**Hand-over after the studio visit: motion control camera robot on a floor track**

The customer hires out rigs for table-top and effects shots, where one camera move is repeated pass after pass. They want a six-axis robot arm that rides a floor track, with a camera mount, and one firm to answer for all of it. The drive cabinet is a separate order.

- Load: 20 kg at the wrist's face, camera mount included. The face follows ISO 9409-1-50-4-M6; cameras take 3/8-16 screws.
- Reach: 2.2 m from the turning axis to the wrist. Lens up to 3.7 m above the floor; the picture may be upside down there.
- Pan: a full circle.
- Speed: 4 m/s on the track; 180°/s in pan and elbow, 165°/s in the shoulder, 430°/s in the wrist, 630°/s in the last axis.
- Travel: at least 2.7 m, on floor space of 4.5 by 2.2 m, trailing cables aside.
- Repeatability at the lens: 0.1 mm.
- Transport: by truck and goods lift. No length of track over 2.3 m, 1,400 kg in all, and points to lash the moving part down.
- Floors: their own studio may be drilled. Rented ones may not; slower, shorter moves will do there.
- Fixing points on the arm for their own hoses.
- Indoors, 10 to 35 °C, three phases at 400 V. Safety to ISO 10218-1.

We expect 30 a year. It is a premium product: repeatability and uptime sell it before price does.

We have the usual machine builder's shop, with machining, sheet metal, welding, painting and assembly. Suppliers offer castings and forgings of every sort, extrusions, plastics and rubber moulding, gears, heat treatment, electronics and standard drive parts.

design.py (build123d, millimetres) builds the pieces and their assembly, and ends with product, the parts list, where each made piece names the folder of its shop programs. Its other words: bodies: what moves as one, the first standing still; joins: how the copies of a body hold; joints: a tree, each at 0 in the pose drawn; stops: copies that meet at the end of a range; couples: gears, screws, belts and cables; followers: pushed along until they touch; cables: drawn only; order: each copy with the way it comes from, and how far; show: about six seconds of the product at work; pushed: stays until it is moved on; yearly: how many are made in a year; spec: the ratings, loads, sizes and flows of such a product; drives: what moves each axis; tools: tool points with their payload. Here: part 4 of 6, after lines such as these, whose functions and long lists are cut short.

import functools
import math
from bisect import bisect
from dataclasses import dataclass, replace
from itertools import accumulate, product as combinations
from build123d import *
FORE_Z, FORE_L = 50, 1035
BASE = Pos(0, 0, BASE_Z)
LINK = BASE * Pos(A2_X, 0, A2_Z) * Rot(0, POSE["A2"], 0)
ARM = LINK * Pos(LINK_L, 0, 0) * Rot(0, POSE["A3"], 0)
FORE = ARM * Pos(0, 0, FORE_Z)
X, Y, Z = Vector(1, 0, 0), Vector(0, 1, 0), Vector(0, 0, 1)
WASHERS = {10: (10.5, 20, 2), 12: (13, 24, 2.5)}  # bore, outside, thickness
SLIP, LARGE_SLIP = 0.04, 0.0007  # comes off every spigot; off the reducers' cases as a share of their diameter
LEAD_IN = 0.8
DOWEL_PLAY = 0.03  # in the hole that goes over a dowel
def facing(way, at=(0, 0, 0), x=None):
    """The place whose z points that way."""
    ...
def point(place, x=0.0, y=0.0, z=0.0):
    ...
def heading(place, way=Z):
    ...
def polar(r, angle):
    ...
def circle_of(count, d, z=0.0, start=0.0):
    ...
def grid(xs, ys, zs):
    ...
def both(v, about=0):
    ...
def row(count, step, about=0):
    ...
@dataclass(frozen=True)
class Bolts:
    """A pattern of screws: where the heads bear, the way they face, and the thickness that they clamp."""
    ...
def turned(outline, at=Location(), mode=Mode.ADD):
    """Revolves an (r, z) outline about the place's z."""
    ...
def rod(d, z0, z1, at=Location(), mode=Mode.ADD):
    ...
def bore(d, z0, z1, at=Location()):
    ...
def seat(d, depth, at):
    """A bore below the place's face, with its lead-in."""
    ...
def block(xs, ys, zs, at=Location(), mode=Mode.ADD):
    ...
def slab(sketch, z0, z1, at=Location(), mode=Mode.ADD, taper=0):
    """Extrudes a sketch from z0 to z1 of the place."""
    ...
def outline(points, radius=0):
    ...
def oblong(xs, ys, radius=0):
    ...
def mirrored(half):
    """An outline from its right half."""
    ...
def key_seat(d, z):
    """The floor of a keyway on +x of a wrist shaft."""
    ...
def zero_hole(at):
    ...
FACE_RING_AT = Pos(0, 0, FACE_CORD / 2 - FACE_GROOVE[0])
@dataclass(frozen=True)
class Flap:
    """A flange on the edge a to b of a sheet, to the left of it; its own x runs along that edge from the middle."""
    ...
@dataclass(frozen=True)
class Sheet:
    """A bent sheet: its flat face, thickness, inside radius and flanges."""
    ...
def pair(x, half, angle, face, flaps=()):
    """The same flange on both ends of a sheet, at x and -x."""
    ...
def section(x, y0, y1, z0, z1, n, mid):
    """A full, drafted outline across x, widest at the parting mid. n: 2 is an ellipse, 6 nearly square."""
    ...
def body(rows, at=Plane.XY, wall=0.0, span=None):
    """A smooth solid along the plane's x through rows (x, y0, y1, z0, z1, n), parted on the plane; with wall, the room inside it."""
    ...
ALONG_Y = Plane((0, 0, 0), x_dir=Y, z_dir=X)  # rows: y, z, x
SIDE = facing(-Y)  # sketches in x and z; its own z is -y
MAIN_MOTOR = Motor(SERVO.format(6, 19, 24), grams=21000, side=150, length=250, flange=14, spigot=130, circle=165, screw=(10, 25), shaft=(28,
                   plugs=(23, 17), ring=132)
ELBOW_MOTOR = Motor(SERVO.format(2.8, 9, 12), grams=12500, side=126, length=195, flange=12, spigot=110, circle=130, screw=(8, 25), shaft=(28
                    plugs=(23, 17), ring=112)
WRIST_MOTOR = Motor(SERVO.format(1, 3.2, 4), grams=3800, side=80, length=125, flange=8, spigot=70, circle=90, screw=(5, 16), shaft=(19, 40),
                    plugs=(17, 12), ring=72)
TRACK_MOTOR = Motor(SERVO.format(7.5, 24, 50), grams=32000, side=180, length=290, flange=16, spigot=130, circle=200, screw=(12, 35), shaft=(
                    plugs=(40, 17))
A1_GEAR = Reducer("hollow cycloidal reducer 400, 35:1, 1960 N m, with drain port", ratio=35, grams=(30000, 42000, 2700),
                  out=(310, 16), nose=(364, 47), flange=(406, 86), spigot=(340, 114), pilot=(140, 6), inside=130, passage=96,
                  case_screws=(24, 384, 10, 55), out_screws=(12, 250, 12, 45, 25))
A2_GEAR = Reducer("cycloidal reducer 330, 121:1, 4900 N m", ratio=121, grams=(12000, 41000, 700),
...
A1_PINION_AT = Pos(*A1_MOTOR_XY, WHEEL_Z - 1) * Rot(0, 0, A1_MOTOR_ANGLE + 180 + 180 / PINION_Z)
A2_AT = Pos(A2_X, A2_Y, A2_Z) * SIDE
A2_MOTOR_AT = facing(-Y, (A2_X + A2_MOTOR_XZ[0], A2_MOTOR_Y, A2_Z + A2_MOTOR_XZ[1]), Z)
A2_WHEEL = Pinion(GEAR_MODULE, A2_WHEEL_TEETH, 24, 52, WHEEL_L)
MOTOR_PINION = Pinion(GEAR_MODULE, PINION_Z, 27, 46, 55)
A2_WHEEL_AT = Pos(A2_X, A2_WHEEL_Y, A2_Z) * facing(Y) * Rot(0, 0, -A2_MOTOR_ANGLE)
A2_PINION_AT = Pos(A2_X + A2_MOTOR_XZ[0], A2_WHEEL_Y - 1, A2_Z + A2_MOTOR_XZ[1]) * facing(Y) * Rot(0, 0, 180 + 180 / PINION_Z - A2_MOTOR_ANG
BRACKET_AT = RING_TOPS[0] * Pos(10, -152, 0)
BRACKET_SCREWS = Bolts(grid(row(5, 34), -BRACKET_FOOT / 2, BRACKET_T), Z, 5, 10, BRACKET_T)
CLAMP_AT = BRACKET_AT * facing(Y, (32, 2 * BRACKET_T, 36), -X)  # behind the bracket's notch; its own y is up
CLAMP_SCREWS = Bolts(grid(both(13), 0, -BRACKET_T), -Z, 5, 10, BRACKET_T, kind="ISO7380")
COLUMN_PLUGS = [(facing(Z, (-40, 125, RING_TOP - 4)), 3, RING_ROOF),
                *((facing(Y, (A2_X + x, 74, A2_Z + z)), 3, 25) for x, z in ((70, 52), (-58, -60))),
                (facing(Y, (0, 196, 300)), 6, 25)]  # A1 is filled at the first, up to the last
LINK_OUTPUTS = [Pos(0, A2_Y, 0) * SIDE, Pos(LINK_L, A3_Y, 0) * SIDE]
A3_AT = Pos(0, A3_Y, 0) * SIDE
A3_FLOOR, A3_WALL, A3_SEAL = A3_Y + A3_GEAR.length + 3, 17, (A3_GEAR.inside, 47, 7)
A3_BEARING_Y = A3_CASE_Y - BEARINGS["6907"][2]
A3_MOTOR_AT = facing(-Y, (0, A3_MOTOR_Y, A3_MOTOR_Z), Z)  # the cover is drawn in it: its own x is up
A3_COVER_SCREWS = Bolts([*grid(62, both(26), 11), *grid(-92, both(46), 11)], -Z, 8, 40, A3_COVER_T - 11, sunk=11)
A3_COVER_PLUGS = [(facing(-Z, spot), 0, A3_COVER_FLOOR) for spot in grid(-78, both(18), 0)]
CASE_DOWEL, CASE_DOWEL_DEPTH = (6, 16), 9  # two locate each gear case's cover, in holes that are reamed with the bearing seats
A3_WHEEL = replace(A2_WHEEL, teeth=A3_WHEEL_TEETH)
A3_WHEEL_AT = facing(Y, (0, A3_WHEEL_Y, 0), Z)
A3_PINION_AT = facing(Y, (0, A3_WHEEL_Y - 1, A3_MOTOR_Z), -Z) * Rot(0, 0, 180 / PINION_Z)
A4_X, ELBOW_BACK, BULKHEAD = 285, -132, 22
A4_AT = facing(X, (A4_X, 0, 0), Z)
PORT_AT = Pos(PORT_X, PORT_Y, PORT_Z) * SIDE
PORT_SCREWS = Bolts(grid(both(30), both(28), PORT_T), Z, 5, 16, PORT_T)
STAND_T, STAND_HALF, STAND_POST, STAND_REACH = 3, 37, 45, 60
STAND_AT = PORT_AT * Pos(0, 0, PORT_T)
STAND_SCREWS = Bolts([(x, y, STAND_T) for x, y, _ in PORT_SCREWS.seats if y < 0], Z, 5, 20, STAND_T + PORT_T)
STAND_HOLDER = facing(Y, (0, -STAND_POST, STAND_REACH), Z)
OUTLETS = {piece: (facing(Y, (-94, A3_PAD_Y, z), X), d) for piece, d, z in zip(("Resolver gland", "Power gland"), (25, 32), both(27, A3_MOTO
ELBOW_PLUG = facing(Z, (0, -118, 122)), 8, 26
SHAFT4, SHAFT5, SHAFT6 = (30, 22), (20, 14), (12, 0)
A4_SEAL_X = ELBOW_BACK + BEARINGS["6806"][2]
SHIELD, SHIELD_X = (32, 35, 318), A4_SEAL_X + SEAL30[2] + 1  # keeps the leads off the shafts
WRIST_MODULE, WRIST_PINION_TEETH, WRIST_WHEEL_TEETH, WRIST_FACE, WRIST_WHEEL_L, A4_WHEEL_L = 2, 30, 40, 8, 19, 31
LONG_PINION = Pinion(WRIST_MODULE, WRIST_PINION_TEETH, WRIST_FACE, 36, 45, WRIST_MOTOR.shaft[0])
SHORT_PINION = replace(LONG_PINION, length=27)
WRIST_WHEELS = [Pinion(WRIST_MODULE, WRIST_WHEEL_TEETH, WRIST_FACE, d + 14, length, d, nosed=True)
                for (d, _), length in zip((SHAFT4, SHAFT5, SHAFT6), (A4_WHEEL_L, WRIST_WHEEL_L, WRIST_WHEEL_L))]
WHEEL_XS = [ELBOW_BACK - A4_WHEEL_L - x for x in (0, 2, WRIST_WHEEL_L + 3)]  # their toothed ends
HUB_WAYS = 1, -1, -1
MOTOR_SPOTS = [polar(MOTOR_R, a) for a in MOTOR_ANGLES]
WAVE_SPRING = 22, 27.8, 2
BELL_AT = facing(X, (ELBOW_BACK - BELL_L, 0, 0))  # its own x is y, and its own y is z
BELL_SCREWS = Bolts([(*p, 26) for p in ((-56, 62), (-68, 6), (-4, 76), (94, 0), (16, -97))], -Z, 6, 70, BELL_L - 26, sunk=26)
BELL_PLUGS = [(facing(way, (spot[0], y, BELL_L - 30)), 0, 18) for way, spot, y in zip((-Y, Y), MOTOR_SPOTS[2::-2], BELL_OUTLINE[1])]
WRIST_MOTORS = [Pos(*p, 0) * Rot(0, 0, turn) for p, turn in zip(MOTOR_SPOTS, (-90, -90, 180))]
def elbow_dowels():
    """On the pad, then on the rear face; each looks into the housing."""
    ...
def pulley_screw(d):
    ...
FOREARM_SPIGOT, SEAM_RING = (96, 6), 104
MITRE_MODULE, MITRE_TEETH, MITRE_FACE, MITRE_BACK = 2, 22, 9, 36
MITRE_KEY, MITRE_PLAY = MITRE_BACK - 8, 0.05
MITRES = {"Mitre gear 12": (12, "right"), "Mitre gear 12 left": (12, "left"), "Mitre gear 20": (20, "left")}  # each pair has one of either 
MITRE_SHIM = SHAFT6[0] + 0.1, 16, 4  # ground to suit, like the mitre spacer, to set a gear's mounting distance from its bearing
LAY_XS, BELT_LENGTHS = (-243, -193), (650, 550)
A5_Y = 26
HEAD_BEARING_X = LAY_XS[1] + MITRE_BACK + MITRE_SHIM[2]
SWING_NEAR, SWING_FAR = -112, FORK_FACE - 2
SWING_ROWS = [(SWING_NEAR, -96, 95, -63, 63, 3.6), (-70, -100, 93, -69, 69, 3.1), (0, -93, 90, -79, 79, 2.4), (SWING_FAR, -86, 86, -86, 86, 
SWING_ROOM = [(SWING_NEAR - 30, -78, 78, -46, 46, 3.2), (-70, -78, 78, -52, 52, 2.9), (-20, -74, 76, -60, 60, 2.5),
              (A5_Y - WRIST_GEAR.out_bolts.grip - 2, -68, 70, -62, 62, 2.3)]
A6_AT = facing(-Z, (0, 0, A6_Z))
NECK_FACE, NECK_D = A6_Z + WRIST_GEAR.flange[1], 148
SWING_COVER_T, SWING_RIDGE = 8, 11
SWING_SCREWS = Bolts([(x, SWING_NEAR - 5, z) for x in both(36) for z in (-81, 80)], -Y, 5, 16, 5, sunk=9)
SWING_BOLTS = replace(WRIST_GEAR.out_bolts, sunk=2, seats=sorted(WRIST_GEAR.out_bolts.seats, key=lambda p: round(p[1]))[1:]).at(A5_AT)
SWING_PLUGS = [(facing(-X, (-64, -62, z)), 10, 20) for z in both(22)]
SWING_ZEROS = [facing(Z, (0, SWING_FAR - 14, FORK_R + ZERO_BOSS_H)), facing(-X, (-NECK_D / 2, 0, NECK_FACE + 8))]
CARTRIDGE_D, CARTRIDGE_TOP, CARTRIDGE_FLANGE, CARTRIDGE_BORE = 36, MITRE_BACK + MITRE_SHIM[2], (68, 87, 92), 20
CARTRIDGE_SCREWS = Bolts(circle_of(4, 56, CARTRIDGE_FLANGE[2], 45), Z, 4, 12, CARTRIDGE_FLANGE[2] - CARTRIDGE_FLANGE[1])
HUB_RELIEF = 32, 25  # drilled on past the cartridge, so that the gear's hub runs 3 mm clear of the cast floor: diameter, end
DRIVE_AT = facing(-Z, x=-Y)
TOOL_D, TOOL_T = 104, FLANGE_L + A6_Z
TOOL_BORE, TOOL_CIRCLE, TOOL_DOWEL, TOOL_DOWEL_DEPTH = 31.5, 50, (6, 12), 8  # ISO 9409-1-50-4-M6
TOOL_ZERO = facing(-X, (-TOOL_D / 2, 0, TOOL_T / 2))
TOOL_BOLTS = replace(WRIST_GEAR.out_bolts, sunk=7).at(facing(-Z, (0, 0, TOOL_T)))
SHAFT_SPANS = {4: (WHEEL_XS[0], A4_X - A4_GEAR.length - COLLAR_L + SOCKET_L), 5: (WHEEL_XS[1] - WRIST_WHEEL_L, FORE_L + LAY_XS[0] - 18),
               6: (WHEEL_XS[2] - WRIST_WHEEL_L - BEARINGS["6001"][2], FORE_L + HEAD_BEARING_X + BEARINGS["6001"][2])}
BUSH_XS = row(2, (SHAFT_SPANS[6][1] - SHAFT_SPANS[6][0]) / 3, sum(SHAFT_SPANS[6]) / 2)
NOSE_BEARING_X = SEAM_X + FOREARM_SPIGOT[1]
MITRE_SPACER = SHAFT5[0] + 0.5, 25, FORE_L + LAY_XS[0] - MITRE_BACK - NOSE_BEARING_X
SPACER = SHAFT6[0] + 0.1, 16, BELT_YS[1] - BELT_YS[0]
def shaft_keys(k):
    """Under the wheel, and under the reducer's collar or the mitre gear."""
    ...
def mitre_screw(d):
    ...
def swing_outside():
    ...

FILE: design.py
def make_swing_housing():
    g = WRIST_GEAR
    with BuildPart() as swing:
        add(swing_outside())
        add(body(SWING_ROOM, ALONG_Y), mode=Mode.SUBTRACT)
        bore(g.flange[0] + 6, A5_Y, SWING_FAR + 30, facing(Y))
        seat(g.pilot[0], 20, facing(Y, (0, A5_Y, 0)))
        neck = facing(-Z, (0, 0, NECK_FACE))
        seat(g.spigot[0], g.length - g.flange[1] + 1, neck)
        bore(CARTRIDGE_FLANGE[0] + 2, NECK_FACE, -CARTRIDGE_FLANGE[1])
        seat(CARTRIDGE_D, CARTRIDGE_FLANGE[1] - CARTRIDGE_TOP + 1, facing(-Z, (0, 0, -CARTRIDGE_FLANGE[1])))
        bore(HUB_RELIEF[0], HUB_RELIEF[1], CARTRIDGE_TOP, DRIVE_AT)
        CARTRIDGE_SCREWS.at(DRIVE_AT).tap()
        SWING_BOLTS.clear()
        g.case_bolts.at(A6_AT).tap()
        SWING_SCREWS.tap()
        for plug in SWING_PLUGS:
            plug_hole(*plug)
        for place in SWING_ZEROS:
            zero_hole(place)
    return swing.part


@functools.cache
def swing_cover_outside():
    _, z0, z1, x0, x1, n = SWING_ROWS[0]
    deep = SWING_COVER_T + SWING_RIDGE
    with BuildPart() as cover:
        add(Solid.make_loft([ALONG_Y * section(SWING_NEAR - y, z0 + e, z1 - e, x0 + e, x1 - e, n, 0) for y, e in ((0, 0), (deep + 2, 3))]))
        slab(outline(mirrored([(2 * x1, SWING_NEAR + SWING_RIDGE - SWING_COVER_T), (0, SWING_NEAR - deep)]) + [(-2 * x1, -200), (2 * x1, -200)]),
             *both(120), mode=Mode.SUBTRACT)
    return cover.part


def make_swing_cover():
    with BuildPart() as cover:
        add(swing_cover_outside())
        SWING_SCREWS.clear()
    return cover.part


def tool_flange_outline():
    r, (d, h), c = TOOL_D / 2, WRIST_GEAR.pilot, LEAD_IN
    return [(0, 6), (TOOL_BORE / 2, 6), (TOOL_BORE / 2, c), (TOOL_BORE / 2 + c, 0), (r - c, 0), (r, c), (r, TOOL_T - c), (r - c, TOOL_T),
            (d / 2 + c, TOOL_T), (d / 2, TOOL_T - c), (d / 2, TOOL_T - h - 0.5), (0, TOOL_T - h - 0.5)]


def make_tool_flange():
    with BuildPart() as flange:
        turned(tool_flange_outline())
        TOOL_BOLTS.clear()
        ADAPTER_BOLTS.tap()
        bore(TOOL_DOWEL[0], 0, TOOL_DOWEL_DEPTH, Pos(TOOL_CIRCLE / 2, 0, 0))
        zero_hole(TOOL_ZERO)
    return flange.part


# ================================================================ camera cage
ADAPTER_D, ADAPTER_T = 144, 18
ADAPTER_BOLTS = Bolts(circle_of(4, TOOL_CIRCLE, 7 - ADAPTER_T, 45), -Z, 6, 20, ADAPTER_T - 7, sunk=7, through=TOOL_T - WRIST_GEAR.pilot[1] - 0.5)
CAGE_T, CAGE_R = 8, 12
ARCH_HALF, ARCH_TOP, ARCH_W, ARCH_LEG = 153, 100, 84, 40
ARCH_AT = Pos(0, 0, -ADAPTER_T - CAGE_T)
ARCH_BOLTS = Bolts(grid(both(46), both(28), -ADAPTER_T - CAGE_T), -Z, 8, 25, CAGE_T, through=ADAPTER_T)
ARCH_KNEE = -ADAPTER_T - (ARCH_HALF - ARCH_TOP)
CHEEK_T, PIVOT_Z, DISC_T = 12, -242, 10
CHEEKS = [Rot(0, 0, a) * facing(X, (ARCH_HALF, 0, 0)) for a in (0, 180)]  # a cheek's own y is z
CHEEK_SCREWS = Bolts(grid(both(22), (ARCH_KNEE - 13, ARCH_KNEE - 31), CHEEK_T - 6), Z, 5, 14, CHEEK_T - 6, sunk=6, through=CAGE_T)
PIVOT_SCREWS = Bolts([(x, y + PIVOT_Z, CHEEK_T - 6) for x, y, _ in circle_of(6, 52, start=30)], Z, 5, 25, CHEEK_T - 6 + DISC_T, sunk=6,
                     through=CAGE_T)
SLIDE_SPAN, SLIDE_T = (-188, ARCH_KNEE - ARCH_LEG - 2), 8
SLIDE_SCREWS = Bolts(grid(0, (SLIDE_SPAN[0] + 8, SLIDE_SPAN[1] - 8), CHEEK_T - 6), Z, 5, 14, CHEEK_T - 6, sunk=6, through=SLIDE_T)
CHEEK_HOLE, CHEEK_HOLES = 5, [*grid(both(24), (-130, -155, -180, -204), 0), (0, PIVOT_Z, 0)]
CRADLE_HALF, CRADLE_FLOOR, CAGE_W, CAGE_BOTTOM, CAGE_TOP = ARCH_HALF - DISC_T, 107, 72, -390, -190
BRIDGE_T, CRADLE_HOLE = 12, 6
BRIDGE_AT = Pos(0, 0, CAGE_TOP - BRIDGE_T - 1)
BRIDGE_SCREWS = [Bolts(grid(s * CRADLE_HALF, both(26), CAGE_TOP - 1 - BRIDGE_T / 2), X * s, 5, 20, CAGE_T) for s in (1, -1)]
CAMERA_PLATE = both(45), (-75, 60), 12
CAMERA_PLATE_Z = CAGE_BOTTOM + CAGE_T
PLATE_SCREWS = Bolts(grid(both(32), both(22), CAGE_BOTTOM), -Z, 6, 16, CAGE_T, through=CAMERA_PLATE[2])
CAMERA_Z, LENS_Z, LENS_D = CAMERA_PLATE_Z + CAMERA_PLATE[2], -292, 95
TRIPOD_D, TRIPOD_PITCH, TRIPOD_L, TRIPOD_HOLE = 9.525, 25.4 / 16, 28, 10.2  # 3/8-16 UNC
TRIPOD_SPOTS = grid(0, both(18), CAGE_BOTTOM)
CAMERA_BODY = both(53), (-80, 38), (CAMERA_Z + 24, LENS_Z + 52)
ROD_AT = facing(-Y, (-20, CAMERA_BODY[1][0], CAMERA_Z + 12))
LENS_GEAR_D, LENS_GEAR_ANGLE = 30, -70  # it and the focus ring are drawn without teeth
LENS_GEAR_XZ = polar((LENS_D + LENS_GEAR_D) / 2, LENS_GEAR_ANGLE)
LENS_GEAR = LENS_GEAR_XZ[0], CAMERA_BODY[1][0], LENS_Z + LENS_GEAR_XZ[1]


def cage_adapter_outline():
    r, pilot, c = ADAPTER_D / 2, (TOOL_BORE - SLIP) / 2, LEAD_IN
    return [(0, -ADAPTER_T), (r - c, -ADAPTER_T), (r, c - ADAPTER_T), (r, -8), (r - 8, 0), (pilot, 0), (pilot, 5 - c), (pilot - c, 5), (0, 5)]


def make_cage_adapter():
    with BuildPart() as adapter:
        turned(cage_adapter_outline())
        ADAPTER_BOLTS.clear()
        ARCH_BOLTS.tap()
        bore(TOOL_DOWEL[0] + DOWEL_PLAY, 0, -ADAPTER_T, Pos(TOOL_CIRCLE / 2, 0, 0))
    return adapter.part


def lightened(face, windows, radius=3):
    with BuildSketch() as sketch:
        add(face)
        add([outline(points, radius) for points in windows], mode=Mode.SUBTRACT)
    return sketch.sketch


def truss(xs, half):
    """Triangular windows between the given stations."""
    return [[(a + 9, s * half), (b - 9, s * half), ((a + b) / 2, -s * half)] for k, (a, b) in enumerate(zip(xs, xs[2:]))
            for s in [1 if k % 2 else -1]]


def cage_arch_sheet():
    half, slant = ARCH_W / 2, (ARCH_HALF - ARCH_TOP - CAGE_R - CAGE_T) * math.sqrt(2)
    windows = [[(-33, 9), (-8, 9), (-33, slant - 14)], [(33, 9), (33, slant - 14), (8, 9)], [(0, 13), (20, slant - 9), (-20, slant - 9)]]
    leg = Flap((-half, slant), (half, slant), -45, oblong(both(half), (0, ARCH_LEG)))
    top = lightened(oblong(both(ARCH_TOP), both(half)), [[(s * 60, 0), (s * 86, -30), (s * 86, 30)] for s in (1, -1)])
    return Sheet(top, CAGE_T, CAGE_R, pair(ARCH_TOP, half, -45, lightened(oblong(both(half), (0, slant)), windows), (leg,)))


def make_cage_arch():
    with BuildPart() as arch:
        cage_arch_sheet().fold()
        ARCH_BOLTS.at(ARCH_AT.inverse()).clear()
        for cheek in CHEEKS:
            CHEEK_SCREWS.at(ARCH_AT.inverse() * cheek).tap()
    return arch.part


def make_cage_cheek():
    half = ARCH_W / 2
    with BuildPart() as cheek:
        with BuildSketch():
            add(oblong(both(half), (PIVOT_Z, ARCH_KNEE)))
            with Locations((0, PIVOT_Z)):
                Circle(half)
            with Locations(*CHEEK_HOLES):
                Circle(CHEEK_HOLE / 2, mode=Mode.SUBTRACT)
        extrude(amount=CHEEK_T)
        for bolts in (CHEEK_SCREWS, PIVOT_SCREWS, SLIDE_SCREWS):
            bolts.clear()
    return cheek.part


def make_pivot_disc():
    with BuildPart() as disc:
        with BuildSketch():
            with Locations((0, PIVOT_Z)):
                Circle(ARCH_W / 2 - 2)
                Circle(12, mode=Mode.SUBTRACT)
        extrude(amount=-DISC_T)
        PIVOT_SCREWS.clear()
    return disc.part


def make_cage_slide():
    with BuildPart() as slide:
        with BuildSketch():
            add(oblong(both(CAGE_W / 2), SLIDE_SPAN, 3))
            with Locations(*grid(both(18), sum(SLIDE_SPAN) / 2, 0)):
                SlotOverall(SLIDE_SPAN[1] - SLIDE_SPAN[0] - 16, 14, rotation=90, mode=Mode.SUBTRACT)
        extrude(amount=-SLIDE_T)
        SLIDE_SCREWS.tap()
    return slide.part


def cage_cradle_sheet():
    half, corner = CAGE_W / 2, CRADLE_HALF - CRADLE_FLOOR
    slant, leg, pivot = (corner - CAGE_R - CAGE_T) * math.sqrt(2), CAGE_TOP - CAGE_BOTTOM - corner, PIVOT_Z - CAGE_BOTTOM - corner
    with BuildSketch() as side:
        add(oblong(both(half), (0, leg)))
        add([oblong(xs, (22, pivot - 38), 5) for xs in ((-26, -5), (5, 26))], mode=Mode.SUBTRACT)
        with Locations(*grid(both(20), 11, 0)):
            Circle(CRADLE_HOLE / 2, mode=Mode.SUBTRACT)
        with Locations((0, pivot)):
            Circle(10, mode=Mode.SUBTRACT)
            with PolarLocations(24, 6):
                Circle(6, mode=Mode.SUBTRACT)
    with BuildSketch() as corner_face:
        add(oblong(both(half), (0, slant)))
        with Locations(*grid(row(3, 20), slant / 2, 0)):
            Circle(CRADLE_HOLE / 2, mode=Mode.SUBTRACT)
    floor = lightened(oblong(both(CRADLE_FLOOR), both(half)), [[(s * 52, -24), (s * 88, -24), (s * 88, 24), (s * 52, 24)] for s in (1, -1)], 6)
    return Sheet(floor, CAGE_T, CAGE_R, pair(CRADLE_FLOOR, half, 45, corner_face.sketch,
            (Flap((-half, slant), (half, slant), 45, side.sketch),)))


CRADLE_AT = Pos(0, 0, CAGE_BOTTOM)


def make_cage_cradle():
    own = CRADLE_AT.inverse()
    with BuildPart() as cradle:
        cage_cradle_sheet().fold()
        for bolts in (PLATE_SCREWS, *BRIDGE_SCREWS):
            bolts.at(own).clear()
        for cheek in CHEEKS:
            PIVOT_SCREWS.at(own * cheek).tap()
        for x, y, _ in TRIPOD_SPOTS:
            bore(TRIPOD_HOLE, 0, CAGE_T, Pos(x, y, 0))
    return cradle.part


def make_cage_bridge():
    half = CRADLE_HALF - CAGE_T
    with BuildPart() as bridge:
        slab(lightened(oblong(both(half), both(CAGE_W / 2)), truss(row(7, 36), 24)), 0, BRIDGE_T)
        for bolts in BRIDGE_SCREWS:
            bolts.at(BRIDGE_AT.inverse()).tap()
    return bridge.part


def make_camera_plate():
    xs, ys, t = CAMERA_PLATE
    with BuildPart() as plate:
        slab(oblong(xs, ys, 6), 0, t)
        PLATE_SCREWS.at(Pos(0, 0, -CAMERA_PLATE_Z)).tap()
        for x, y, _ in TRIPOD_SPOTS:
            bore(TRIPOD_HOLE, 0, t, Pos(x, y, 0))
    return plate.part


def make_camera():
    xs, ys, zs = CAMERA_BODY
    with BuildPart() as camera:
        block(xs, ys, zs)
        chamfer(camera.edges(), 5)
        block(both(46), (ys[0], ys[1] - 8), (CAMERA_Z, zs[0] + 6))
        slab(oblong((-52, 20), (zs[0] + 14, zs[1] - 18), 6), xs[1], xs[1] + 6, facing(X))
        slab(oblong(both(36), (zs[0] + 14, zs[1] - 10), 6), -ys[1], -ys[1] - 34, SIDE)
        r = LENS_D / 2
        turned([(0, 0), (38, 0), (38, 12), (33, 14), (33, 24), (r - 5, 28), (r - 5, 44), (r - 2, 44), (r - 2, 54), (r - 4, 54), (r - 4, 60), (r, 62),
                (r, 82), (r - 3, 82), (r - 3, 88),
                (r, 88), (r, 108), (r - 3, 108), (r - 9, 94), (20, 99), (0, 101)], facing(-Y, (0, ys[0], LENS_Z)))
        for spot in TRIPOD_SPOTS:
            bore(TRIPOD_D, CAMERA_Z, CAMERA_Z + 12, Pos(*spot[:2], 0))
        bore(12, 0, -14, ROD_AT)
    return camera.part


def make_lens_motor():
    """With the 15 mm rod that carries it."""
    with BuildPart() as motor:
        turned([(0, -10), (6, -10), (6, 0), (7.5, 0), (7.5, 86), (0, 86)])
        slab(oblong((-14, 62), (-22, 16), 6), 44, 76)
        rod(LENS_GEAR_D, 76, 82, ROD_AT.inverse() * facing(-Y, LENS_GEAR))
    return motor.part


def make_tripod_screw():
    with BuildPart() as screw:
        turned([(0, -TRIPOD_L), (TRIPOD_D / 2, -TRIPOD_L), (TRIPOD_D / 2, 0), (9, 0), (9, 4), (0, 4)])
        with BuildSketch(Plane.XY.offset(4)):
            RegularPolygon(2.5, 6, major_radius=False)
        extrude(amount=-4, mode=Mode.SUBTRACT)
    return screw.part


def make_spacer():
    return make_sleeve(*SPACER)


def make_mitre_spacer():
    return make_sleeve(*MITRE_SPACER)


def make_mitre_shim():
    return make_sleeve(*MITRE_SHIM)


# ================================================================ assembly
PLACES = {}  # piece: [(body, place), ...], filled as the steps of assembly name them
SCREWS = {}  # piece: (standard, size, length)
SCREW_NAMES = {"ISO4762": "Cap screw", "ISO7380": "Button screw", "ISO4026": "Set screw"}
JOINS = []
FACE_RINGS = {"Main motor O-ring": MAIN_MOTOR.ring, "Elbow motor O-ring": ELBOW_MOTOR.ring, "Wrist motor O-ring": WRIST_MOTOR.ring,
              "Tube O-ring": TUBE_RING, "Seam O-ring": SEAM_RING, "Output O-ring": OUTPUT_RING, "Drain O-ring": DRAIN_RING}


def copy(piece, body, place):
    PLACES.setdefault(piece, []).append((body, place))
    return f"{piece}-{len(PLACES[piece])}"


def copies(piece, shape):
    return [place * shape for _, place in PLACES[piece]]


def put(names, way=None, travel=0):
    step = {"put": [names] if isinstance(names, str) else list(names)}
    return step if way is None else {**step, "from": [round(v, 6) for v in way], "travel": travel}


def group(name, steps, way=None, travel=0):
    return [{"group": name, "steps": steps}, put("@" + name, way, travel)]


def join(a, b, how):
    JOINS.append([a, b, how])

def screw_in(bolts, body, place=Location(), then=()):
    """then: the further moves that take the screws out of a pocket."""
    bolts = bolts.at(place)
    piece = f"{SCREW_NAMES[bolts.kind]} M{bolts.size}x{bolts.length}"
    SCREWS[piece] = bolts.kind, bolts.size, bolts.length
    names, travel = [copy(piece, body, p) for p in bolts.places], bolts.length + bolts.sunk + max(0, -bolts.grip) + 1
    return {"put": names, "path": [list(move) for move in (bolts.out * travel, *then)]} if then else put(names, bolts.out, travel)


def screw_on_washers(bolts, body, place):
    t = WASHERS[bolts.size][2]
    lifted = replace(bolts, seats=[tuple(point(p, z=t)) for p in bolts.places], grip=bolts.grip + t)
    return [put([copy(f"Washer M{bolts.size}", body, place * p) for p in bolts.places], heading(place, bolts.out), 10), screw_in(lifted, body, place)]


def terminal(body, seat):
    """A ring terminal under the seat of a screw or nut, on a toothed washer that bites into the bare metal."""
    return [put(copy(piece, body, seat * Pos(0, 0, -under)), heading(seat), 20)
            for piece, under in (("Toothed washer", EARTH_GRIP), ("Earth terminal", TERMINAL_T))]


def earth(bolts, place, body="carriage"):
    return [*terminal(body, place * bolts.places[0]), screw_in(bolts, body, place)]


def earth_stud(place, sheet, t):
    seat = place * Pos(0, 0, t + EARTH_GRIP)
    return [fitted("Earth stud", "carriage", place, sheet, "press", -heading(place), 15), *terminal("carriage", seat),
            put(copy("Nut M6", "carriage", seat), heading(seat), 12)]


def tube_weldment(piece, at, flanges):
    """A tube between flanges, each with a haunch under the tube. All fillet welds."""
    tube = copy(piece, "track", at)
    steps = [put(tube)]
    for place in flanges:
        out = heading(place)
        flange = copy("Tube flange", "track", place)
        haunch = copy("Haunch", "track", Plane(point(place, z=FLANGE_T) + Z * (TUBE_Z - TUBE_H / 2 - place.position.Z), x_dir=out,
                z_dir=out.cross(-Z)).location * Pos(0, 0, -HAUNCH[2] / 2))
        steps += [put(flange, -out, 20), put(haunch, -Z, 40)]
        for a, b in ((tube, flange), (haunch, tube), (haunch, flange)):
            join(a, b, "weld")
    return steps, tube


def outrigger(beam):
    place = beam * OUTRIGGER_FLANGE
    out = heading(place)
    at = Plane(point(place, z=FLANGE_T) + Z * (TUBE_Z - BEAM_MID), x_dir=Z.cross(out), z_dir=out).location
    steps, tube = tube_weldment("Outrigger tube", at, [place])
    cap = copy("Outrigger cap", "track", at * Pos(0, 0, OUTRIGGER_L))
    join(cap, tube, "weld")
    x, y, _ = point(at, z=OUTRIGGER_L - FOOT_IN)
    sleeve = copy("Foot sleeve", "track", Pos(x, y, TUBE_Z - FOOT_SLEEVE[2] / 2))
    join(sleeve, tube, "weld")
    foot = group("foot of " + tube, [put(copy("Levelling foot", "track", Pos(x, y, 0))),
                                     {**put(copy("Nut M16", "track", Pos(x, y, TUBE_Z - TUBE_H / 2 - NUTS[16][1])), Z, 90)}], -Z, 80)
    steps += [put(sleeve, out, 50), put(cap, out, 20), *foot, put(copy("Nut M16", "track", Pos(x, y, TUBE_Z + TUBE_H / 2)), Z, 25)]
    return [*group(tube, steps, out, 50), screw_in(FLANGE_BOLTS, "track", place)]


def castor(place):
    out = heading(place)
    back = copy("Castor back", "track", place)
    at = Plane(point(place, z=BACK_T + CRADLE_L / 2), x_dir=out.cross(Z), z_dir=Z).location
    cradle = copy("Castor cradle", "track", at)
    join(back, cradle, "weld")
    x, y, _ = point(place, z=CASTOR_OUT)
    return [*group(cradle, [put(back), put(cradle, out, 20)], out, 50), screw_in(BACK_BOLTS, "track", place),
            put(copy("Levelling castor", "track", Pos(x, y, 0) * Rot(0, 0, 60)), -Z, 30),
            put(copy(f"Nut M{CASTOR_STEM}", "track", Pos(x, y, CASTOR_H + CRADLE_T)), Z, 20)]


def track_section(k):
    near, far = FOLLOWER_BEAMS[k], MASTER_BEAMS[k]
    steps, far_screws = [put(copy("Follower beam", "track", near))], []
    for a, b in zip(CROSS_FLANGES, CROSS_FLANGES[::-1]):
        at = facing(-X, point(near * a, z=FLANGE_T) + Z * (TUBE_Z - (near * a).position.Z), -Y)
        welded, tube = tube_weldment("Cross tube", at, [near * a, far * b])
        steps += [*group(tube, welded, -X, 50), screw_in(FLANGE_BOLTS, "track", near * a)]
        far_screws.append(screw_in(FLANGE_BOLTS, "track", far * b))
    steps += [put(copy("Master beam", "track", far), -X, 50), *far_screws]
    for beam in (near, far):
        for end in BEAM_ENDS:
            place = beam * end
            joint = abs(place.position.Y - JOINT_Y) < SECTION_L / 2
            plate = copy("Joint plate" if joint else "End plate", "track", place)
            steps.append(put(plate, heading(place), 30))
            if joint:
                steps += [fitted("Plate dowel", "track", place * p * Pos(0, 0, 1 - PLATE_DOWEL_DEPTH), plate, "press", heading(place), 40)
                          for p in PLATE_DOWELS]
                dowel = copy("Joint dowel", "track", place * Pos(0, JOINT_DOWEL_Y, 0))
                join(dowel, plate, "press")
                steps.append(put(dowel, heading(place), 25))
            steps.append(screw_in(END_BOLTS, "track", place))
        for back in BACKS:
            steps += castor(beam * back)
        steps += [*outrigger(beam), put(copy("Guide rail", "track", beam * RAIL_AT), Z, 40), screw_in(RAIL_BOLTS, "track", beam * RAIL_AT)]
        for place in (beam * p for p in floor_seats(beam is far)):
            steps += [put(copy("Floor bracket", "track", place), heading(place), 20), screw_in(FLOOR_BOLTS, "track", place)]
    stop = near * STOPS[k]
    return steps + [fitted("Scale tape", "track", SCALES[k], f"Follower beam-{k + 1}", "glue", Z, 60),
                    put(copy("Rack", "track", RACKS[k]), Z, 40), screw_in(RACK_BOLTS, "track", RACKS[k]),
                    put(copy("Stop block", "track", stop), Z, 40), screw_in(STOP_BOLTS, "track", stop)]


TRACK_EARTHS = [MASTER_BEAMS[0] * BEAM_EARTHS[0], *(MASTER_BEAMS[1] * place for place in BEAM_EARTHS[::-1])]


def track():
    steps = [*group("first section", track_section(0)), *group("second section", track_section(1), Y, 100)]
    for beam in (FOLLOWER_BEAMS[0] * BEAM_ENDS[1], MASTER_BEAMS[0] * BEAM_ENDS[0]):
        steps += [screw_in(EAR_BOLTS, "track", beam), put([copy("Nut M12", "track", beam * Pos(x, y, EAR_BOLTS.grip)) for x, y, _ in EAR_BOLTS.seats],
                Y, 20)]
    return steps + [step for place in TRACK_EARTHS for step in earth(BEAM_EARTH, place, "track")]


def motor(kind, fixed, rotor, place, turn=0):
    return [copy(kind + " stator", fixed, place), copy(kind + " rotor", rotor, place * Rot(0, 0, turn))]


def motor_plugs(spec, body, place):
    return [put(copy(f"Angled plug M{d}", body, place * socket), heading(place * socket), 12) for d, socket in zip(spec.plugs, spec.sockets)]


def angle_to(place, other):
    """How far the place must turn about its z for its x to lie along the other's."""
    x = heading(place.inverse() * other, X)
    return math.degrees(math.atan2(x.Y, x.X))


def geared_motor(kind, fixed, rotor, place, piece, gear, at, spec):
    """A motor with its pinion, from the bench into its seat."""
    parts = motor(kind, fixed, rotor, place, angle_to(place, at))
    pinion = [put(copy(piece, rotor, at), heading(place), 60)]
    if gear.collar:
        ring = bearing("6909", at * Pos(0, 0, gear.collar[1]), fixed, rotor, heading(at), 90, "Column-1", piece + "-1")
        pinion = group(piece, [put(pinion[0]["put"]), ring], heading(place), 60)
    steps = [put(parts), put(copy(kind + " O-ring", fixed, place * FACE_RING_AT), heading(place), 60), *pinion, screw_in(gear.screw, rotor, at)]
    return [*group(rotor, steps, -heading(place), 200), screw_in(spec.bolts, fixed, place), *motor_plugs(spec, fixed, place)]


def reducer(kind, case, output, drive):
    return [copy(f"{kind} reducer {part}", *where) for part, where in zip(("case", "output", "input"), (case, output, drive))]


def sealed_reducer(kind, g, case, output, drive):
    return [put(reducer(kind, case, output, drive)),
            {"put": [copy(kind + " O-ring", case[0], case[1] * Pos(0, 0, g.groove_z))], "in_place": "opened"}]


def bearing(number, place, outer, inner, way, travel, housing=None, shaft=None):
    rings = [copy(f"Bearing {number} outer", outer, place), copy(f"Bearing {number} inner", inner, place)]
    for ring, other in zip(rings, (housing, shaft)):
        if other:
            join(ring, other, "press")
    return put(rings, way, travel)


def shaft_key(d, body, place, z, travel=5):
    return put(copy("Key", body, place * key_seat(d, z)), heading(place, X), travel)


def pulley(d, body, place, way, travel, then=(), kind="plain"):
    return [put(copy(f"Pulley {d} {kind}", body, place), way, travel), screw_in(pulley_screw(d), body, place, then)]


def mitre(piece, body, place, way, travel):
    d, _ = MITRES[piece]
    return [shaft_key(d, body, place, MITRE_KEY), put(copy(piece, body, place), way, travel), screw_in(mitre_screw(d), body, place)]


def lip_seal(size, body, place, host, way, travel):
    return fitted("Lip seal %dx%d" % size[:2], body, place, host, "press", way, travel)


def fitted(piece, body, place, host, how, way, travel):
    name = copy(piece, body, place)
    join(name, host, how)
    return put(name, way, travel)


def plug(body, place):
    return put(copy("Oil plug", body, place), heading(place), 45)


def socket(piece, d, place, wall):
    return [put(copy(piece, "carriage", place), heading(place), 45),
            put(copy(f"Lock nut M{d}", "carriage", place * Pos(0, 0, -wall - 4)), -heading(place), 40)]


def cable_plug(panel, wall, x, y, d):
    return put(copy(f"Cable plug M{d}", "carriage", panel * Pos(x, y, wall + SOCKET_OUT)), heading(panel), 20)


def carriage():
    blocks = [copy("Guide block", "carriage", p) for p in BLOCKS]
    steps = [put(blocks[1::2], Y, 2000), put(blocks[::2], -Y, 1500), put([copy("Saddle", "carriage", p) for p in SADDLES], Z, 60),
             *(screw_in(BLOCK_BOLTS, "carriage", p) for p in BLOCKS)]
    deck = [put(copy("Deck", "carriage", DECK)), put(copy("Striker", "carriage", DECK * STRIKER_AT), -Z, 20),
            screw_in(STRIKER_BOLTS, "carriage", DECK * STRIKER_AT), put(copy("Scale reader", "carriage", DECK * READER_AT), -Z, 20),
            screw_in(READER_SCREWS, "carriage", DECK * READER_AT)]
    for place in (DECK * STRIKER_AT * p for p in BUFFER_SEATS):
        deck += [put(copy("Buffer", "carriage", place), heading(place), 20), screw_in(BUFFER_BOLTS, "carriage", place)]
    steps += [*group("deck", deck, Z, 120), *(screw_in(SADDLE_BOLTS, "carriage", p) for p in SADDLES),
              put([copy("Limit switch", "carriage", DECK * p) for p in SWITCHES], Z, 100)]
    unit = [copy("Gearbox case", "carriage", GEARBOX), copy("Gearbox output", "track pinion", GEARBOX * facing(-X, x=heading(PINION_AT, X))),
            copy("Gearbox input", "track rotor", GEARBOX)]
    drive = [put(unit), put(copy("Track pinion", "track pinion", PINION_AT), -X, 50), screw_in(TRACK_PINION.screw, "track pinion", PINION_AT)]
    steps += [put(copy("Pinion guard", "carriage", GUARD_AT), Z, 110), screw_in(GUARD_SCREWS, "carriage", GUARD_AT), *earth(DECK_EARTH, DECK)]
    return steps + [*group("track drive", drive, Z, 130), screw_in(GEARBOX_BOLTS, "carriage", GEARBOX),
                    put(motor("Track motor", "carriage", "track rotor", TRACK_MOTOR_AT, 180), Z, 70),
                    screw_in(TRACK_MOTOR.bolts, "carriage", TRACK_MOTOR_AT),
                    *motor_plugs(TRACK_MOTOR, "carriage", TRACK_MOTOR_AT)]


def pedestal():
    """Fillet welds throughout; the open hips between the walls are filled."""
    part = lambda piece, place: copy(piece, "carriage", place)
    walls = [part("Pedestal wall", q * FACE) for q in QUARTERS]
    top = part("Top plate", BASE)
    steps = [put(walls[0]), *(put(w, heading(q, X), 50) for w, q in zip(walls[1:], QUARTERS[1:])), put(top, Z, 30)]
    gussets = {}
    for k, (wall, q) in enumerate(zip(walls, QUARTERS)):
        join(wall, top, "weld")
        join(wall, walls[k - 1], "weld")
        for y in both(WALL_HALF + WALL_T / 2):
            gussets[k, y > 0] = part("Pedestal gusset", q * Pos(NOTCH, y, 0) * SIDE)
            steps.append(put(gussets[k, y > 0], heading(q, X), 200))
            join(gussets[k, y > 0], wall, "weld")
    soles = [part("Pedestal sole", p) for p in SOLES]
    for k, sole in enumerate(soles):
        steps.append(put(sole, heading(SOLES[k], X), 200))
        join(sole, gussets[k // 2 * 2, k % 2 == 1], "weld")
    for k, q in enumerate(QUARTERS[::2]):
        step = part("Step", q * Pos(0, 0, SOLE_H - STEP_T))
        steps.append(put(step, heading(q, X), 80))
        for sole in soles[2 * k:2 * k + 2]:
            join(step, sole, "weld")
    for k, p in enumerate(LUGS):
        out = heading(p, X)
        tube, pad = part("Lug tube", p * facing(-X, (LUG_X, 0, 0), Y)), part("Lug pad", p * facing(X, (LUG_X, 0, 0)))
        rib = part("Lug rib", p * Pos(LUG_ROOT + LUG_W / 2 * TAN, 0, -LUG_W / 2) * SIDE)
        steps += [put(tube, out, 40), put(rib, out, 140), put(pad, out, 20)]
        for a, b in ((tube, walls[k // 2 * 2]), (pad, tube), (rib, tube), (rib, walls[k // 2 * 2])):
            join(a, b, "weld")
    dowels = [part(piece, BASE * Pos(x, y, 1 - TOP_T) * Rot(0, 0, math.degrees(math.atan2(y, x)) + 90))
              for piece, (x, y) in zip(("Base dowel", "Diamond pin"), BASE_DOWELS)]
    for dowel in dowels:
        join(dowel, top, "press")
    return [*group("pedestal", steps, Z, 450), *(screw_in(SOLE_BOLTS, "carriage", p) for p in SOLES), put(dowels, Z, 20)]


def pedestal_covers():
    steps = []
    for k, q in enumerate(QUARTERS):
        face, out = q * FACE, heading(q * FACE)
        if k % 2 == 0:
            steps += [put(copy("Side cover", "carriage", face), heading(q, X), 200), screw_in(UPPER_SCREWS, "carriage", face),
                      put(copy("Cover latch", "carriage", face * Pos(*LATCH_THREAD.seats[0])), out, 14)]
            continue
        cover = [put(copy("Rear cover" if k == 1 else "Front cover", "carriage", face))]
        if k == 1:
            sockets = [s for piece, (x, y, d) in SOCKETS.items() for s in socket(piece, d, face * Pos(x, y, COVER_T), COVER_T)]
            cover = group("rear cover", [*cover, *earth_stud(face * COVER_STUD, "Rear cover-1", COVER_T), *sockets], Y, 200)
            cover += [cable_plug(face, COVER_T, *spot) for piece, spot in SOCKETS.items() if piece in LEADS]
        else:
            cover = [put(cover[0]["put"], out, 30)]
        steps += [*cover, screw_in(UPPER_SCREWS, "carriage", face), screw_in(LOWER_SCREWS, "carriage", face)]
    return steps


def cable_arm():
    arm = DECK * CABLE_ARM_AT
    steps = [put(copy("Cable arm", "carriage", arm), Y, 60), screw_in(CABLE_ARM_BOLTS, "carriage", arm)]
    for place in (arm * p for p in LEAD_CLAMPS):
        steps += [put(copy("Lead clamp", "carriage", place), Z, 60), screw_in(LEAD_CLAMP_SCREWS, "carriage", place)]
    return steps


def connector_box():
    box, lid = BASE * BOX, BASE * BOX * LID_AT
    name = copy("Connector box", "carriage", box)
    posts = [copy("Standoff", "carriage", box * Pos(x, y + BOARD_Y, 0)) for x, y, _ in BOARD_HOLES]
    for post in posts:
        join(post, name, "press")
    sockets = [s for piece, (x, y, d) in LID_SOCKETS.items() for s in socket(piece, d, lid * Pos(x, y, LID_T), LID_T)]
    sides, frame = [copy("Box side", "carriage", box * p) for p in BOX_SIDES], copy("Box frame", "carriage", box * FRAME_AT)
    for a, b in (*combinations(sides, (name, frame)), (frame, name)):
        join(a, b, "weld")
    shell = [put(name), put(posts, -Y, 12), *(fitted("Clinch nut", "carriage", box * p, name, "press", heading(box * p), 3) for p in BOX_NUTS),
             *(put(side, X * way, 20) for side, way in zip(sides, (-1, 1))), put(frame, Y, 20), screw_in(BOX_TOP_SCREWS, "carriage", box)]
    cover = copy("Box lid", "carriage", lid)
    return [fitted("Duct grommet", "carriage", BASE * Pos(0, GROMMET_Y, 0) * SIDE, "Base-1", "press", Y, 90),
            *group("connector box", shell, Y, 20), screw_in(BOX_BOLTS, "carriage", box), *earth(BOX_EARTH, box),
            put(copy("Resolver board", "carriage", box * BOARD_AT), Y, 80), screw_in(BOARD_SCREWS, "carriage", box * BOARD_AT),
            fitted("Lid gasket", "carriage", box * GASKET_AT, frame, "glue", heading(lid), 20),
            *group("box lid", [put(cover), *earth_stud(lid * LID_STUD, cover, LID_T), *sockets], heading(lid), 60),
            screw_in(LID_SCREWS, "carriage", lid), *(cable_plug(lid, LID_T, *spot) for spot in LID_SOCKETS.values())]


def stop_lever():
    """It goes upright into its slot from below, and then lies thrown over to one side."""
    at = BASE * LEVER_AT * Rot(0, 0, LEVER_SWING)
    lever = copy("Stop lever", "stop lever", at)
    pads = [fitted("Stop pad", "stop lever", at * p, lever, "glue", heading(at * p, X), 10) for p in STOP_STRIPS]
    padded, slotted = group("stop lever", [put(lever), *pads], -Z, 200)
    return [padded, {**slotted, "turn": {"at": at.position, "axis": heading(at, -Z), "angle": LEVER_SWING}},
            fitted("Lever pin", "carriage", BASE * LEVER_PIN_AT, "Base-1", "press", -Y, 100)]


def a1_buffer():
    case = copy("Buffer case", "column", BASE)
    return [put(case, -Z, 60), screw_in(CRUSH_CASE_BOLTS, "column", BASE), put(copy("Stop dog", "column", BASE), -Z, 60),
            *(fitted("Crush tube", "column", BASE * p, case, "glue", -Z, 40) for p in CRUSH_TUBES),
            put(copy("Buffer cover", "column", BASE), -Z, 20), screw_in(CRUSH_COVER_SCREWS, "column", BASE)]


def column():
    a1, a2, wheel = BASE * A1_AT, BASE * A2_AT, BASE * Pos(0, 0, WHEEL_Z) * Rot(0, 0, A1_MOTOR_ANGLE)
    steps = [put(copy("Column", "column", BASE)), put(copy("A1 lip seal", "column", BASE * Pos(0, 0, RING_TOP - RING_ROOF)), -Z, 80)]
    join("A1 lip seal-1", "Column-1", "press")
    unit = sealed_reducer("A1", A1_GEAR, ("column", a1), ("carriage", a1), ("A1 wheel", a1 * Rot(0, 0, -A1_MOTOR_ANGLE)))
    unit += [put(copy("A1 wheel", "A1 wheel", wheel), Z, 20), screw_in(WHEEL_BOLTS, "A1 wheel", wheel)]
    steps += [*group("A1 reducer", unit, -Z, 80), screw_in(A1_CASE_BOLTS, "column", BASE), *a1_buffer(),
              *geared_motor("Main motor", "column", "A1 rotor", BASE * A1_MOTOR_AT, "A1 pinion", A1_PINION, BASE * A1_PINION_AT, MAIN_MOTOR)]
    wheel = BASE * A2_WHEEL_AT
    unit = sealed_reducer("A2", A2_GEAR, ("column", a2), ("link", LINK * LINK_OUTPUTS[0]), ("A2 wheel", a2 * Rot(0, 0, angle_to(a2, wheel))))
    unit += [put(copy("A2 wheel", "A2 wheel", wheel), Y, 50), screw_in(A2_WHEEL.screw, "A2 wheel", wheel)]
    clamp = BASE * CLAMP_AT
    bracket = [put(copy("Hose bracket", "column", BASE * BRACKET_AT)), put(copy("Hose clamp", "column", clamp), heading(clamp), 20),
               screw_in(CLAMP_SCREWS, "column", clamp)]
    steps += [*group("A2 reducer", unit, -Y, 200), screw_in(A2_GEAR.case_bolts, "column", a2),
              *geared_motor("Main motor", "column", "A2 rotor", BASE * A2_MOTOR_AT, "Motor pinion", MOTOR_PINION, BASE * A2_PINION_AT, MAIN_MOTOR),
              *(plug("column", BASE * p[0]) for p in COLUMN_PLUGS), *group("hose bracket", bracket, -Y, 80),
              screw_in(BRACKET_SCREWS, "column", BASE * BRACKET_AT),
              put(copy("Drain O-ring", "carriage", BASE * DRAIN_PORT * facing(-Z) * FACE_RING_AT), -Z, 20),
              put(copy("Base", "carriage", BASE), -Z, 30), screw_in(BASE_TOP_BOLTS, "carriage", BASE),
              plug("carriage", BASE * DRAIN_PLUG[0]), *stop_lever(),
              put(copy("Tube O-ring", "carriage", a1 * Pos(0, 0, A1_GEAR.pilot[1]) * FACE_RING_AT), -Z, 180),
              put(copy("Cable tube", "carriage", BASE * Pos(0, 0, TUBE_Z0)), -Z, 360), screw_in(TUBE_BOLTS, "carriage", BASE),
              put(copy("Post cover", "carriage", BASE * POST_AT), -Y, 20), screw_in(POST_SCREWS, "carriage", BASE * POST_AT), *connector_box()]
    return [*group("base and column", steps, Z, 40),
            *(screw_in(replace(BASE_BOLTS, seats=BASE_BOLTS.seats[k::2]), "carriage", BASE, [Z * -170, Y * way]) for k, way in enumerate(both(400)))]


AHEAD = heading(FORE, X)
SHAFTS = FORE * facing(X, x=Z)


def wrist_wheel(k):
    gear, place = WRIST_WHEELS[k - 4], FORE * facing(X * HUB_WAYS[k - 4], (WHEEL_XS[k - 4], 0, 0), Z)
    return [shaft_key(gear.shaft, f"A{k} shaft", place, gear.key_z), put(copy(f"A{k} wheel", f"A{k} shaft", place), -AHEAD, 35),
            screw_in(gear.screw, f"A{k} shaft", place)]

def a3_drive():
    """Both seals are pressed into the empty housing. The bearing and the wheel follow from the motor's side."""
    housing, a3, wheel, cover = "Elbow housing-1", ARM * A3_AT, ARM * A3_WHEEL_AT, ARM * A3_MOTOR_AT
    unit = sealed_reducer("A3", A3_GEAR, ("elbow", a3), ("link", LINK * LINK_OUTPUTS[1]), ("A3 wheel", a3 * Rot(0, 0, angle_to(a3, wheel))))
    return [fitted("A3 lip seal", "elbow", ARM * facing(Y, (0, A3_FLOOR, 0)), housing, "press", -Y, 80),
            fitted("A3 lip seal", "elbow", ARM * facing(-Y, (0, A3_BEARING_Y, 0)), housing, "press", Y, 50),
            *group("A3 reducer", unit, -Y, 280), screw_in(A3_GEAR.case_bolts, "elbow", a3), plug("elbow", ARM * ELBOW_PLUG[0]),
            bearing("6907", ARM * facing(Y, (0, A3_BEARING_Y, 0)), "elbow", "A3 wheel", Y, 55, housing, "A3 reducer input-1"),
            put(copy("A3 wheel", "A3 wheel", wheel), Y, 50), screw_in(A3_WHEEL.screw, "A3 wheel", wheel),
            put(copy("A3 cover", "elbow", cover), Y, 25), screw_in(A3_COVER_SCREWS, "elbow", cover),
            *(plug("elbow", cover * p[0]) for p in A3_COVER_PLUGS),
            *geared_motor("Elbow motor", "elbow", "A3 rotor", cover, "Motor pinion", MOTOR_PINION, ARM * A3_PINION_AT, ELBOW_MOTOR)]


def elbow():
    housing, a4, at = "Elbow housing-1", FORE * A4_AT, lambda x: SHAFTS * Pos(0, 0, x)
    turned_back = Rot(180, 0, 0)
    steps = [put(copy("Elbow housing", "elbow", ARM)), fitted("Shaft shield", "elbow", at(SHIELD_X), housing, "glue", AHEAD, 400),
             lip_seal(SEAL30, "elbow", at(A4_SEAL_X), housing, -AHEAD, 20),
             *(fitted("Case dowel", "elbow", ARM * p * Pos(0, 0, CASE_DOWEL_DEPTH - CASE_DOWEL[1]), housing, "press", -heading(ARM * p), 12)
               for p in elbow_dowels()), *a3_drive()]

    (a, b), width = SHAFT_SPANS[4], NEEDLE[2]
    tube = [put(copy("A4 shaft", "A4 shaft", SHAFTS)),
            *(fitted("Needle bearing HK2010", "A4 shaft", at(x), "A4 shaft-1", "press", AHEAD * way, 18) for x, way in ((b - width, 1), (a + SLIM20[2], -1))),
            lip_seal(SLIM20, "A4 shaft", at(a), "A4 shaft-1", -AHEAD, 8), shaft_key(SHAFT4[0], "A4 shaft", SHAFTS, shaft_keys(4)[1])]
    nose = NOSE_BEARING_X - BEARINGS["6804"][2]
    unit = [put(reducer("A4", ("elbow", a4), ("forearm", a4), ("A4 shaft", a4))), put(copy("Forearm", "forearm", a4), AHEAD, 20),
            screw_in(A4_GEAR.out_bolts, "forearm", a4), lip_seal(SEAL20, "forearm", at(nose) * turned_back, "Forearm-1", AHEAD, 16),
            *group("A4 shaft", tube, -AHEAD, 30), screw_in(COLLAR_SCREW, "A4 shaft", a4 * Pos(0, 0, -A4_GEAR.length))]
    steps += [*group("forearm", unit, AHEAD, 430), screw_in(A4_GEAR.case_bolts, "elbow", a4),
              bearing("6806", at(ELBOW_BACK), "elbow", "A4 shaft", -AHEAD, 42, housing, "A4 shaft-1"), *wrist_wheel(4)]

    gears = [FORE * facing(way, (FORE_L + x, 0, 0), Z) for x, way in zip(LAY_XS, (-X, X))]
    tube = [put(copy("A5 shaft", "A5 shaft", SHAFTS)),
            *(fitted("Bush 12", "A5 shaft", at(x), "A5 shaft-1", "glue", AHEAD * way, 400) for x, way in zip(BUSH_XS, (-1, 1))),
            bearing("6804", at(nose), "forearm", "A5 shaft", AHEAD, 45, "Forearm-1", "A5 shaft-1"),
            put(copy("Mitre spacer", "A5 shaft", at(NOSE_BEARING_X)), AHEAD, 35), *mitre("Mitre gear 20", "A5 shaft", gears[0], AHEAD, 25)]
    steps += [*group("A5 shaft", tube, AHEAD, 970), *wrist_wheel(5)]

    (a, _), (c, d) = SHAFT_SPANS[6], SHAFT_SPANS[5]
    steps += [put(copy("A6 shaft", "A6 shaft", SHAFTS), AHEAD, 1050), lip_seal(SLIM12, "A5 shaft", at(c), "A5 shaft-1", -AHEAD, 35),
              lip_seal(SLIM12, "A5 shaft", at(d) * turned_back, "A5 shaft-1", AHEAD, 125),
              *mitre("Mitre gear 12 left", "A6 shaft", gears[1], AHEAD, 35),
              put(copy("Mitre shim", "A6 shaft", gears[1] * Pos(0, 0, MITRE_BACK)), AHEAD, 15),
              bearing("6001", at(FORE_L + HEAD_BEARING_X), "forearm", "A6 shaft", AHEAD, 12, "Wrist body-1", "A6 shaft-1"),
              *wrist_wheel(6), bearing("6001", at(a), "elbow", "A6 shaft", -AHEAD, 12, shaft="A6 shaft-1")]
    bell = [put(copy("Motor bell", "elbow", FORE * BELL_AT)), put(copy("Wave spring", "elbow", at(a - WAVE_SPRING[2])), AHEAD, 85),
            *(plug("elbow", FORE * BELL_AT * p[0]) for p in BELL_PLUGS)]
    steps += [*group("motor bell", bell, -AHEAD, 90), screw_in(BELL_SCREWS, "elbow", FORE * BELL_AT)]
    for k, (piece, gear) in enumerate((("Long pinion", LONG_PINION), ("Long pinion", LONG_PINION), ("Short pinion", SHORT_PINION))):
        spot, front = Vector(0, *MOTOR_SPOTS[k]), WHEEL_XS[k] + WRIST_FACE * (HUB_WAYS[k] > 0)
        at = FORE * facing(-X, spot + X * front, -spot.normalized())
        steps += geared_motor("Wrist motor", "elbow", f"A{k + 4} rotor", FORE * BELL_AT * WRIST_MOTORS[k], piece, gear, at, WRIST_MOTOR)
    port, stand, holder = ARM * PORT_AT, ARM * STAND_AT, ARM * STAND_AT * STAND_HOLDER
    upper = replace(PORT_SCREWS, seats=[seat for seat in PORT_SCREWS.seats if seat[1] > 0])
    return steps + [put(copy("Port cover", "elbow", port), -Y, 20), screw_in(upper, "elbow", port),
                    put(copy("Hose gland", "elbow", stand), -Y, 20), put(copy("Hose stand", "elbow", stand), -Y, 30),
                    screw_in(STAND_SCREWS, "elbow", stand), put(copy(f"Hose holder {STAND_POST}", "elbow", holder), heading(holder), 20),
                    put(copy("Nut M10", "elbow", holder * facing(-Z, (0, 0, -STAND_T))), -heading(holder), 15),
                    *(put(copy(piece, "elbow", ARM * place), Y, 40) for piece, (place, _) in OUTLETS.items())]
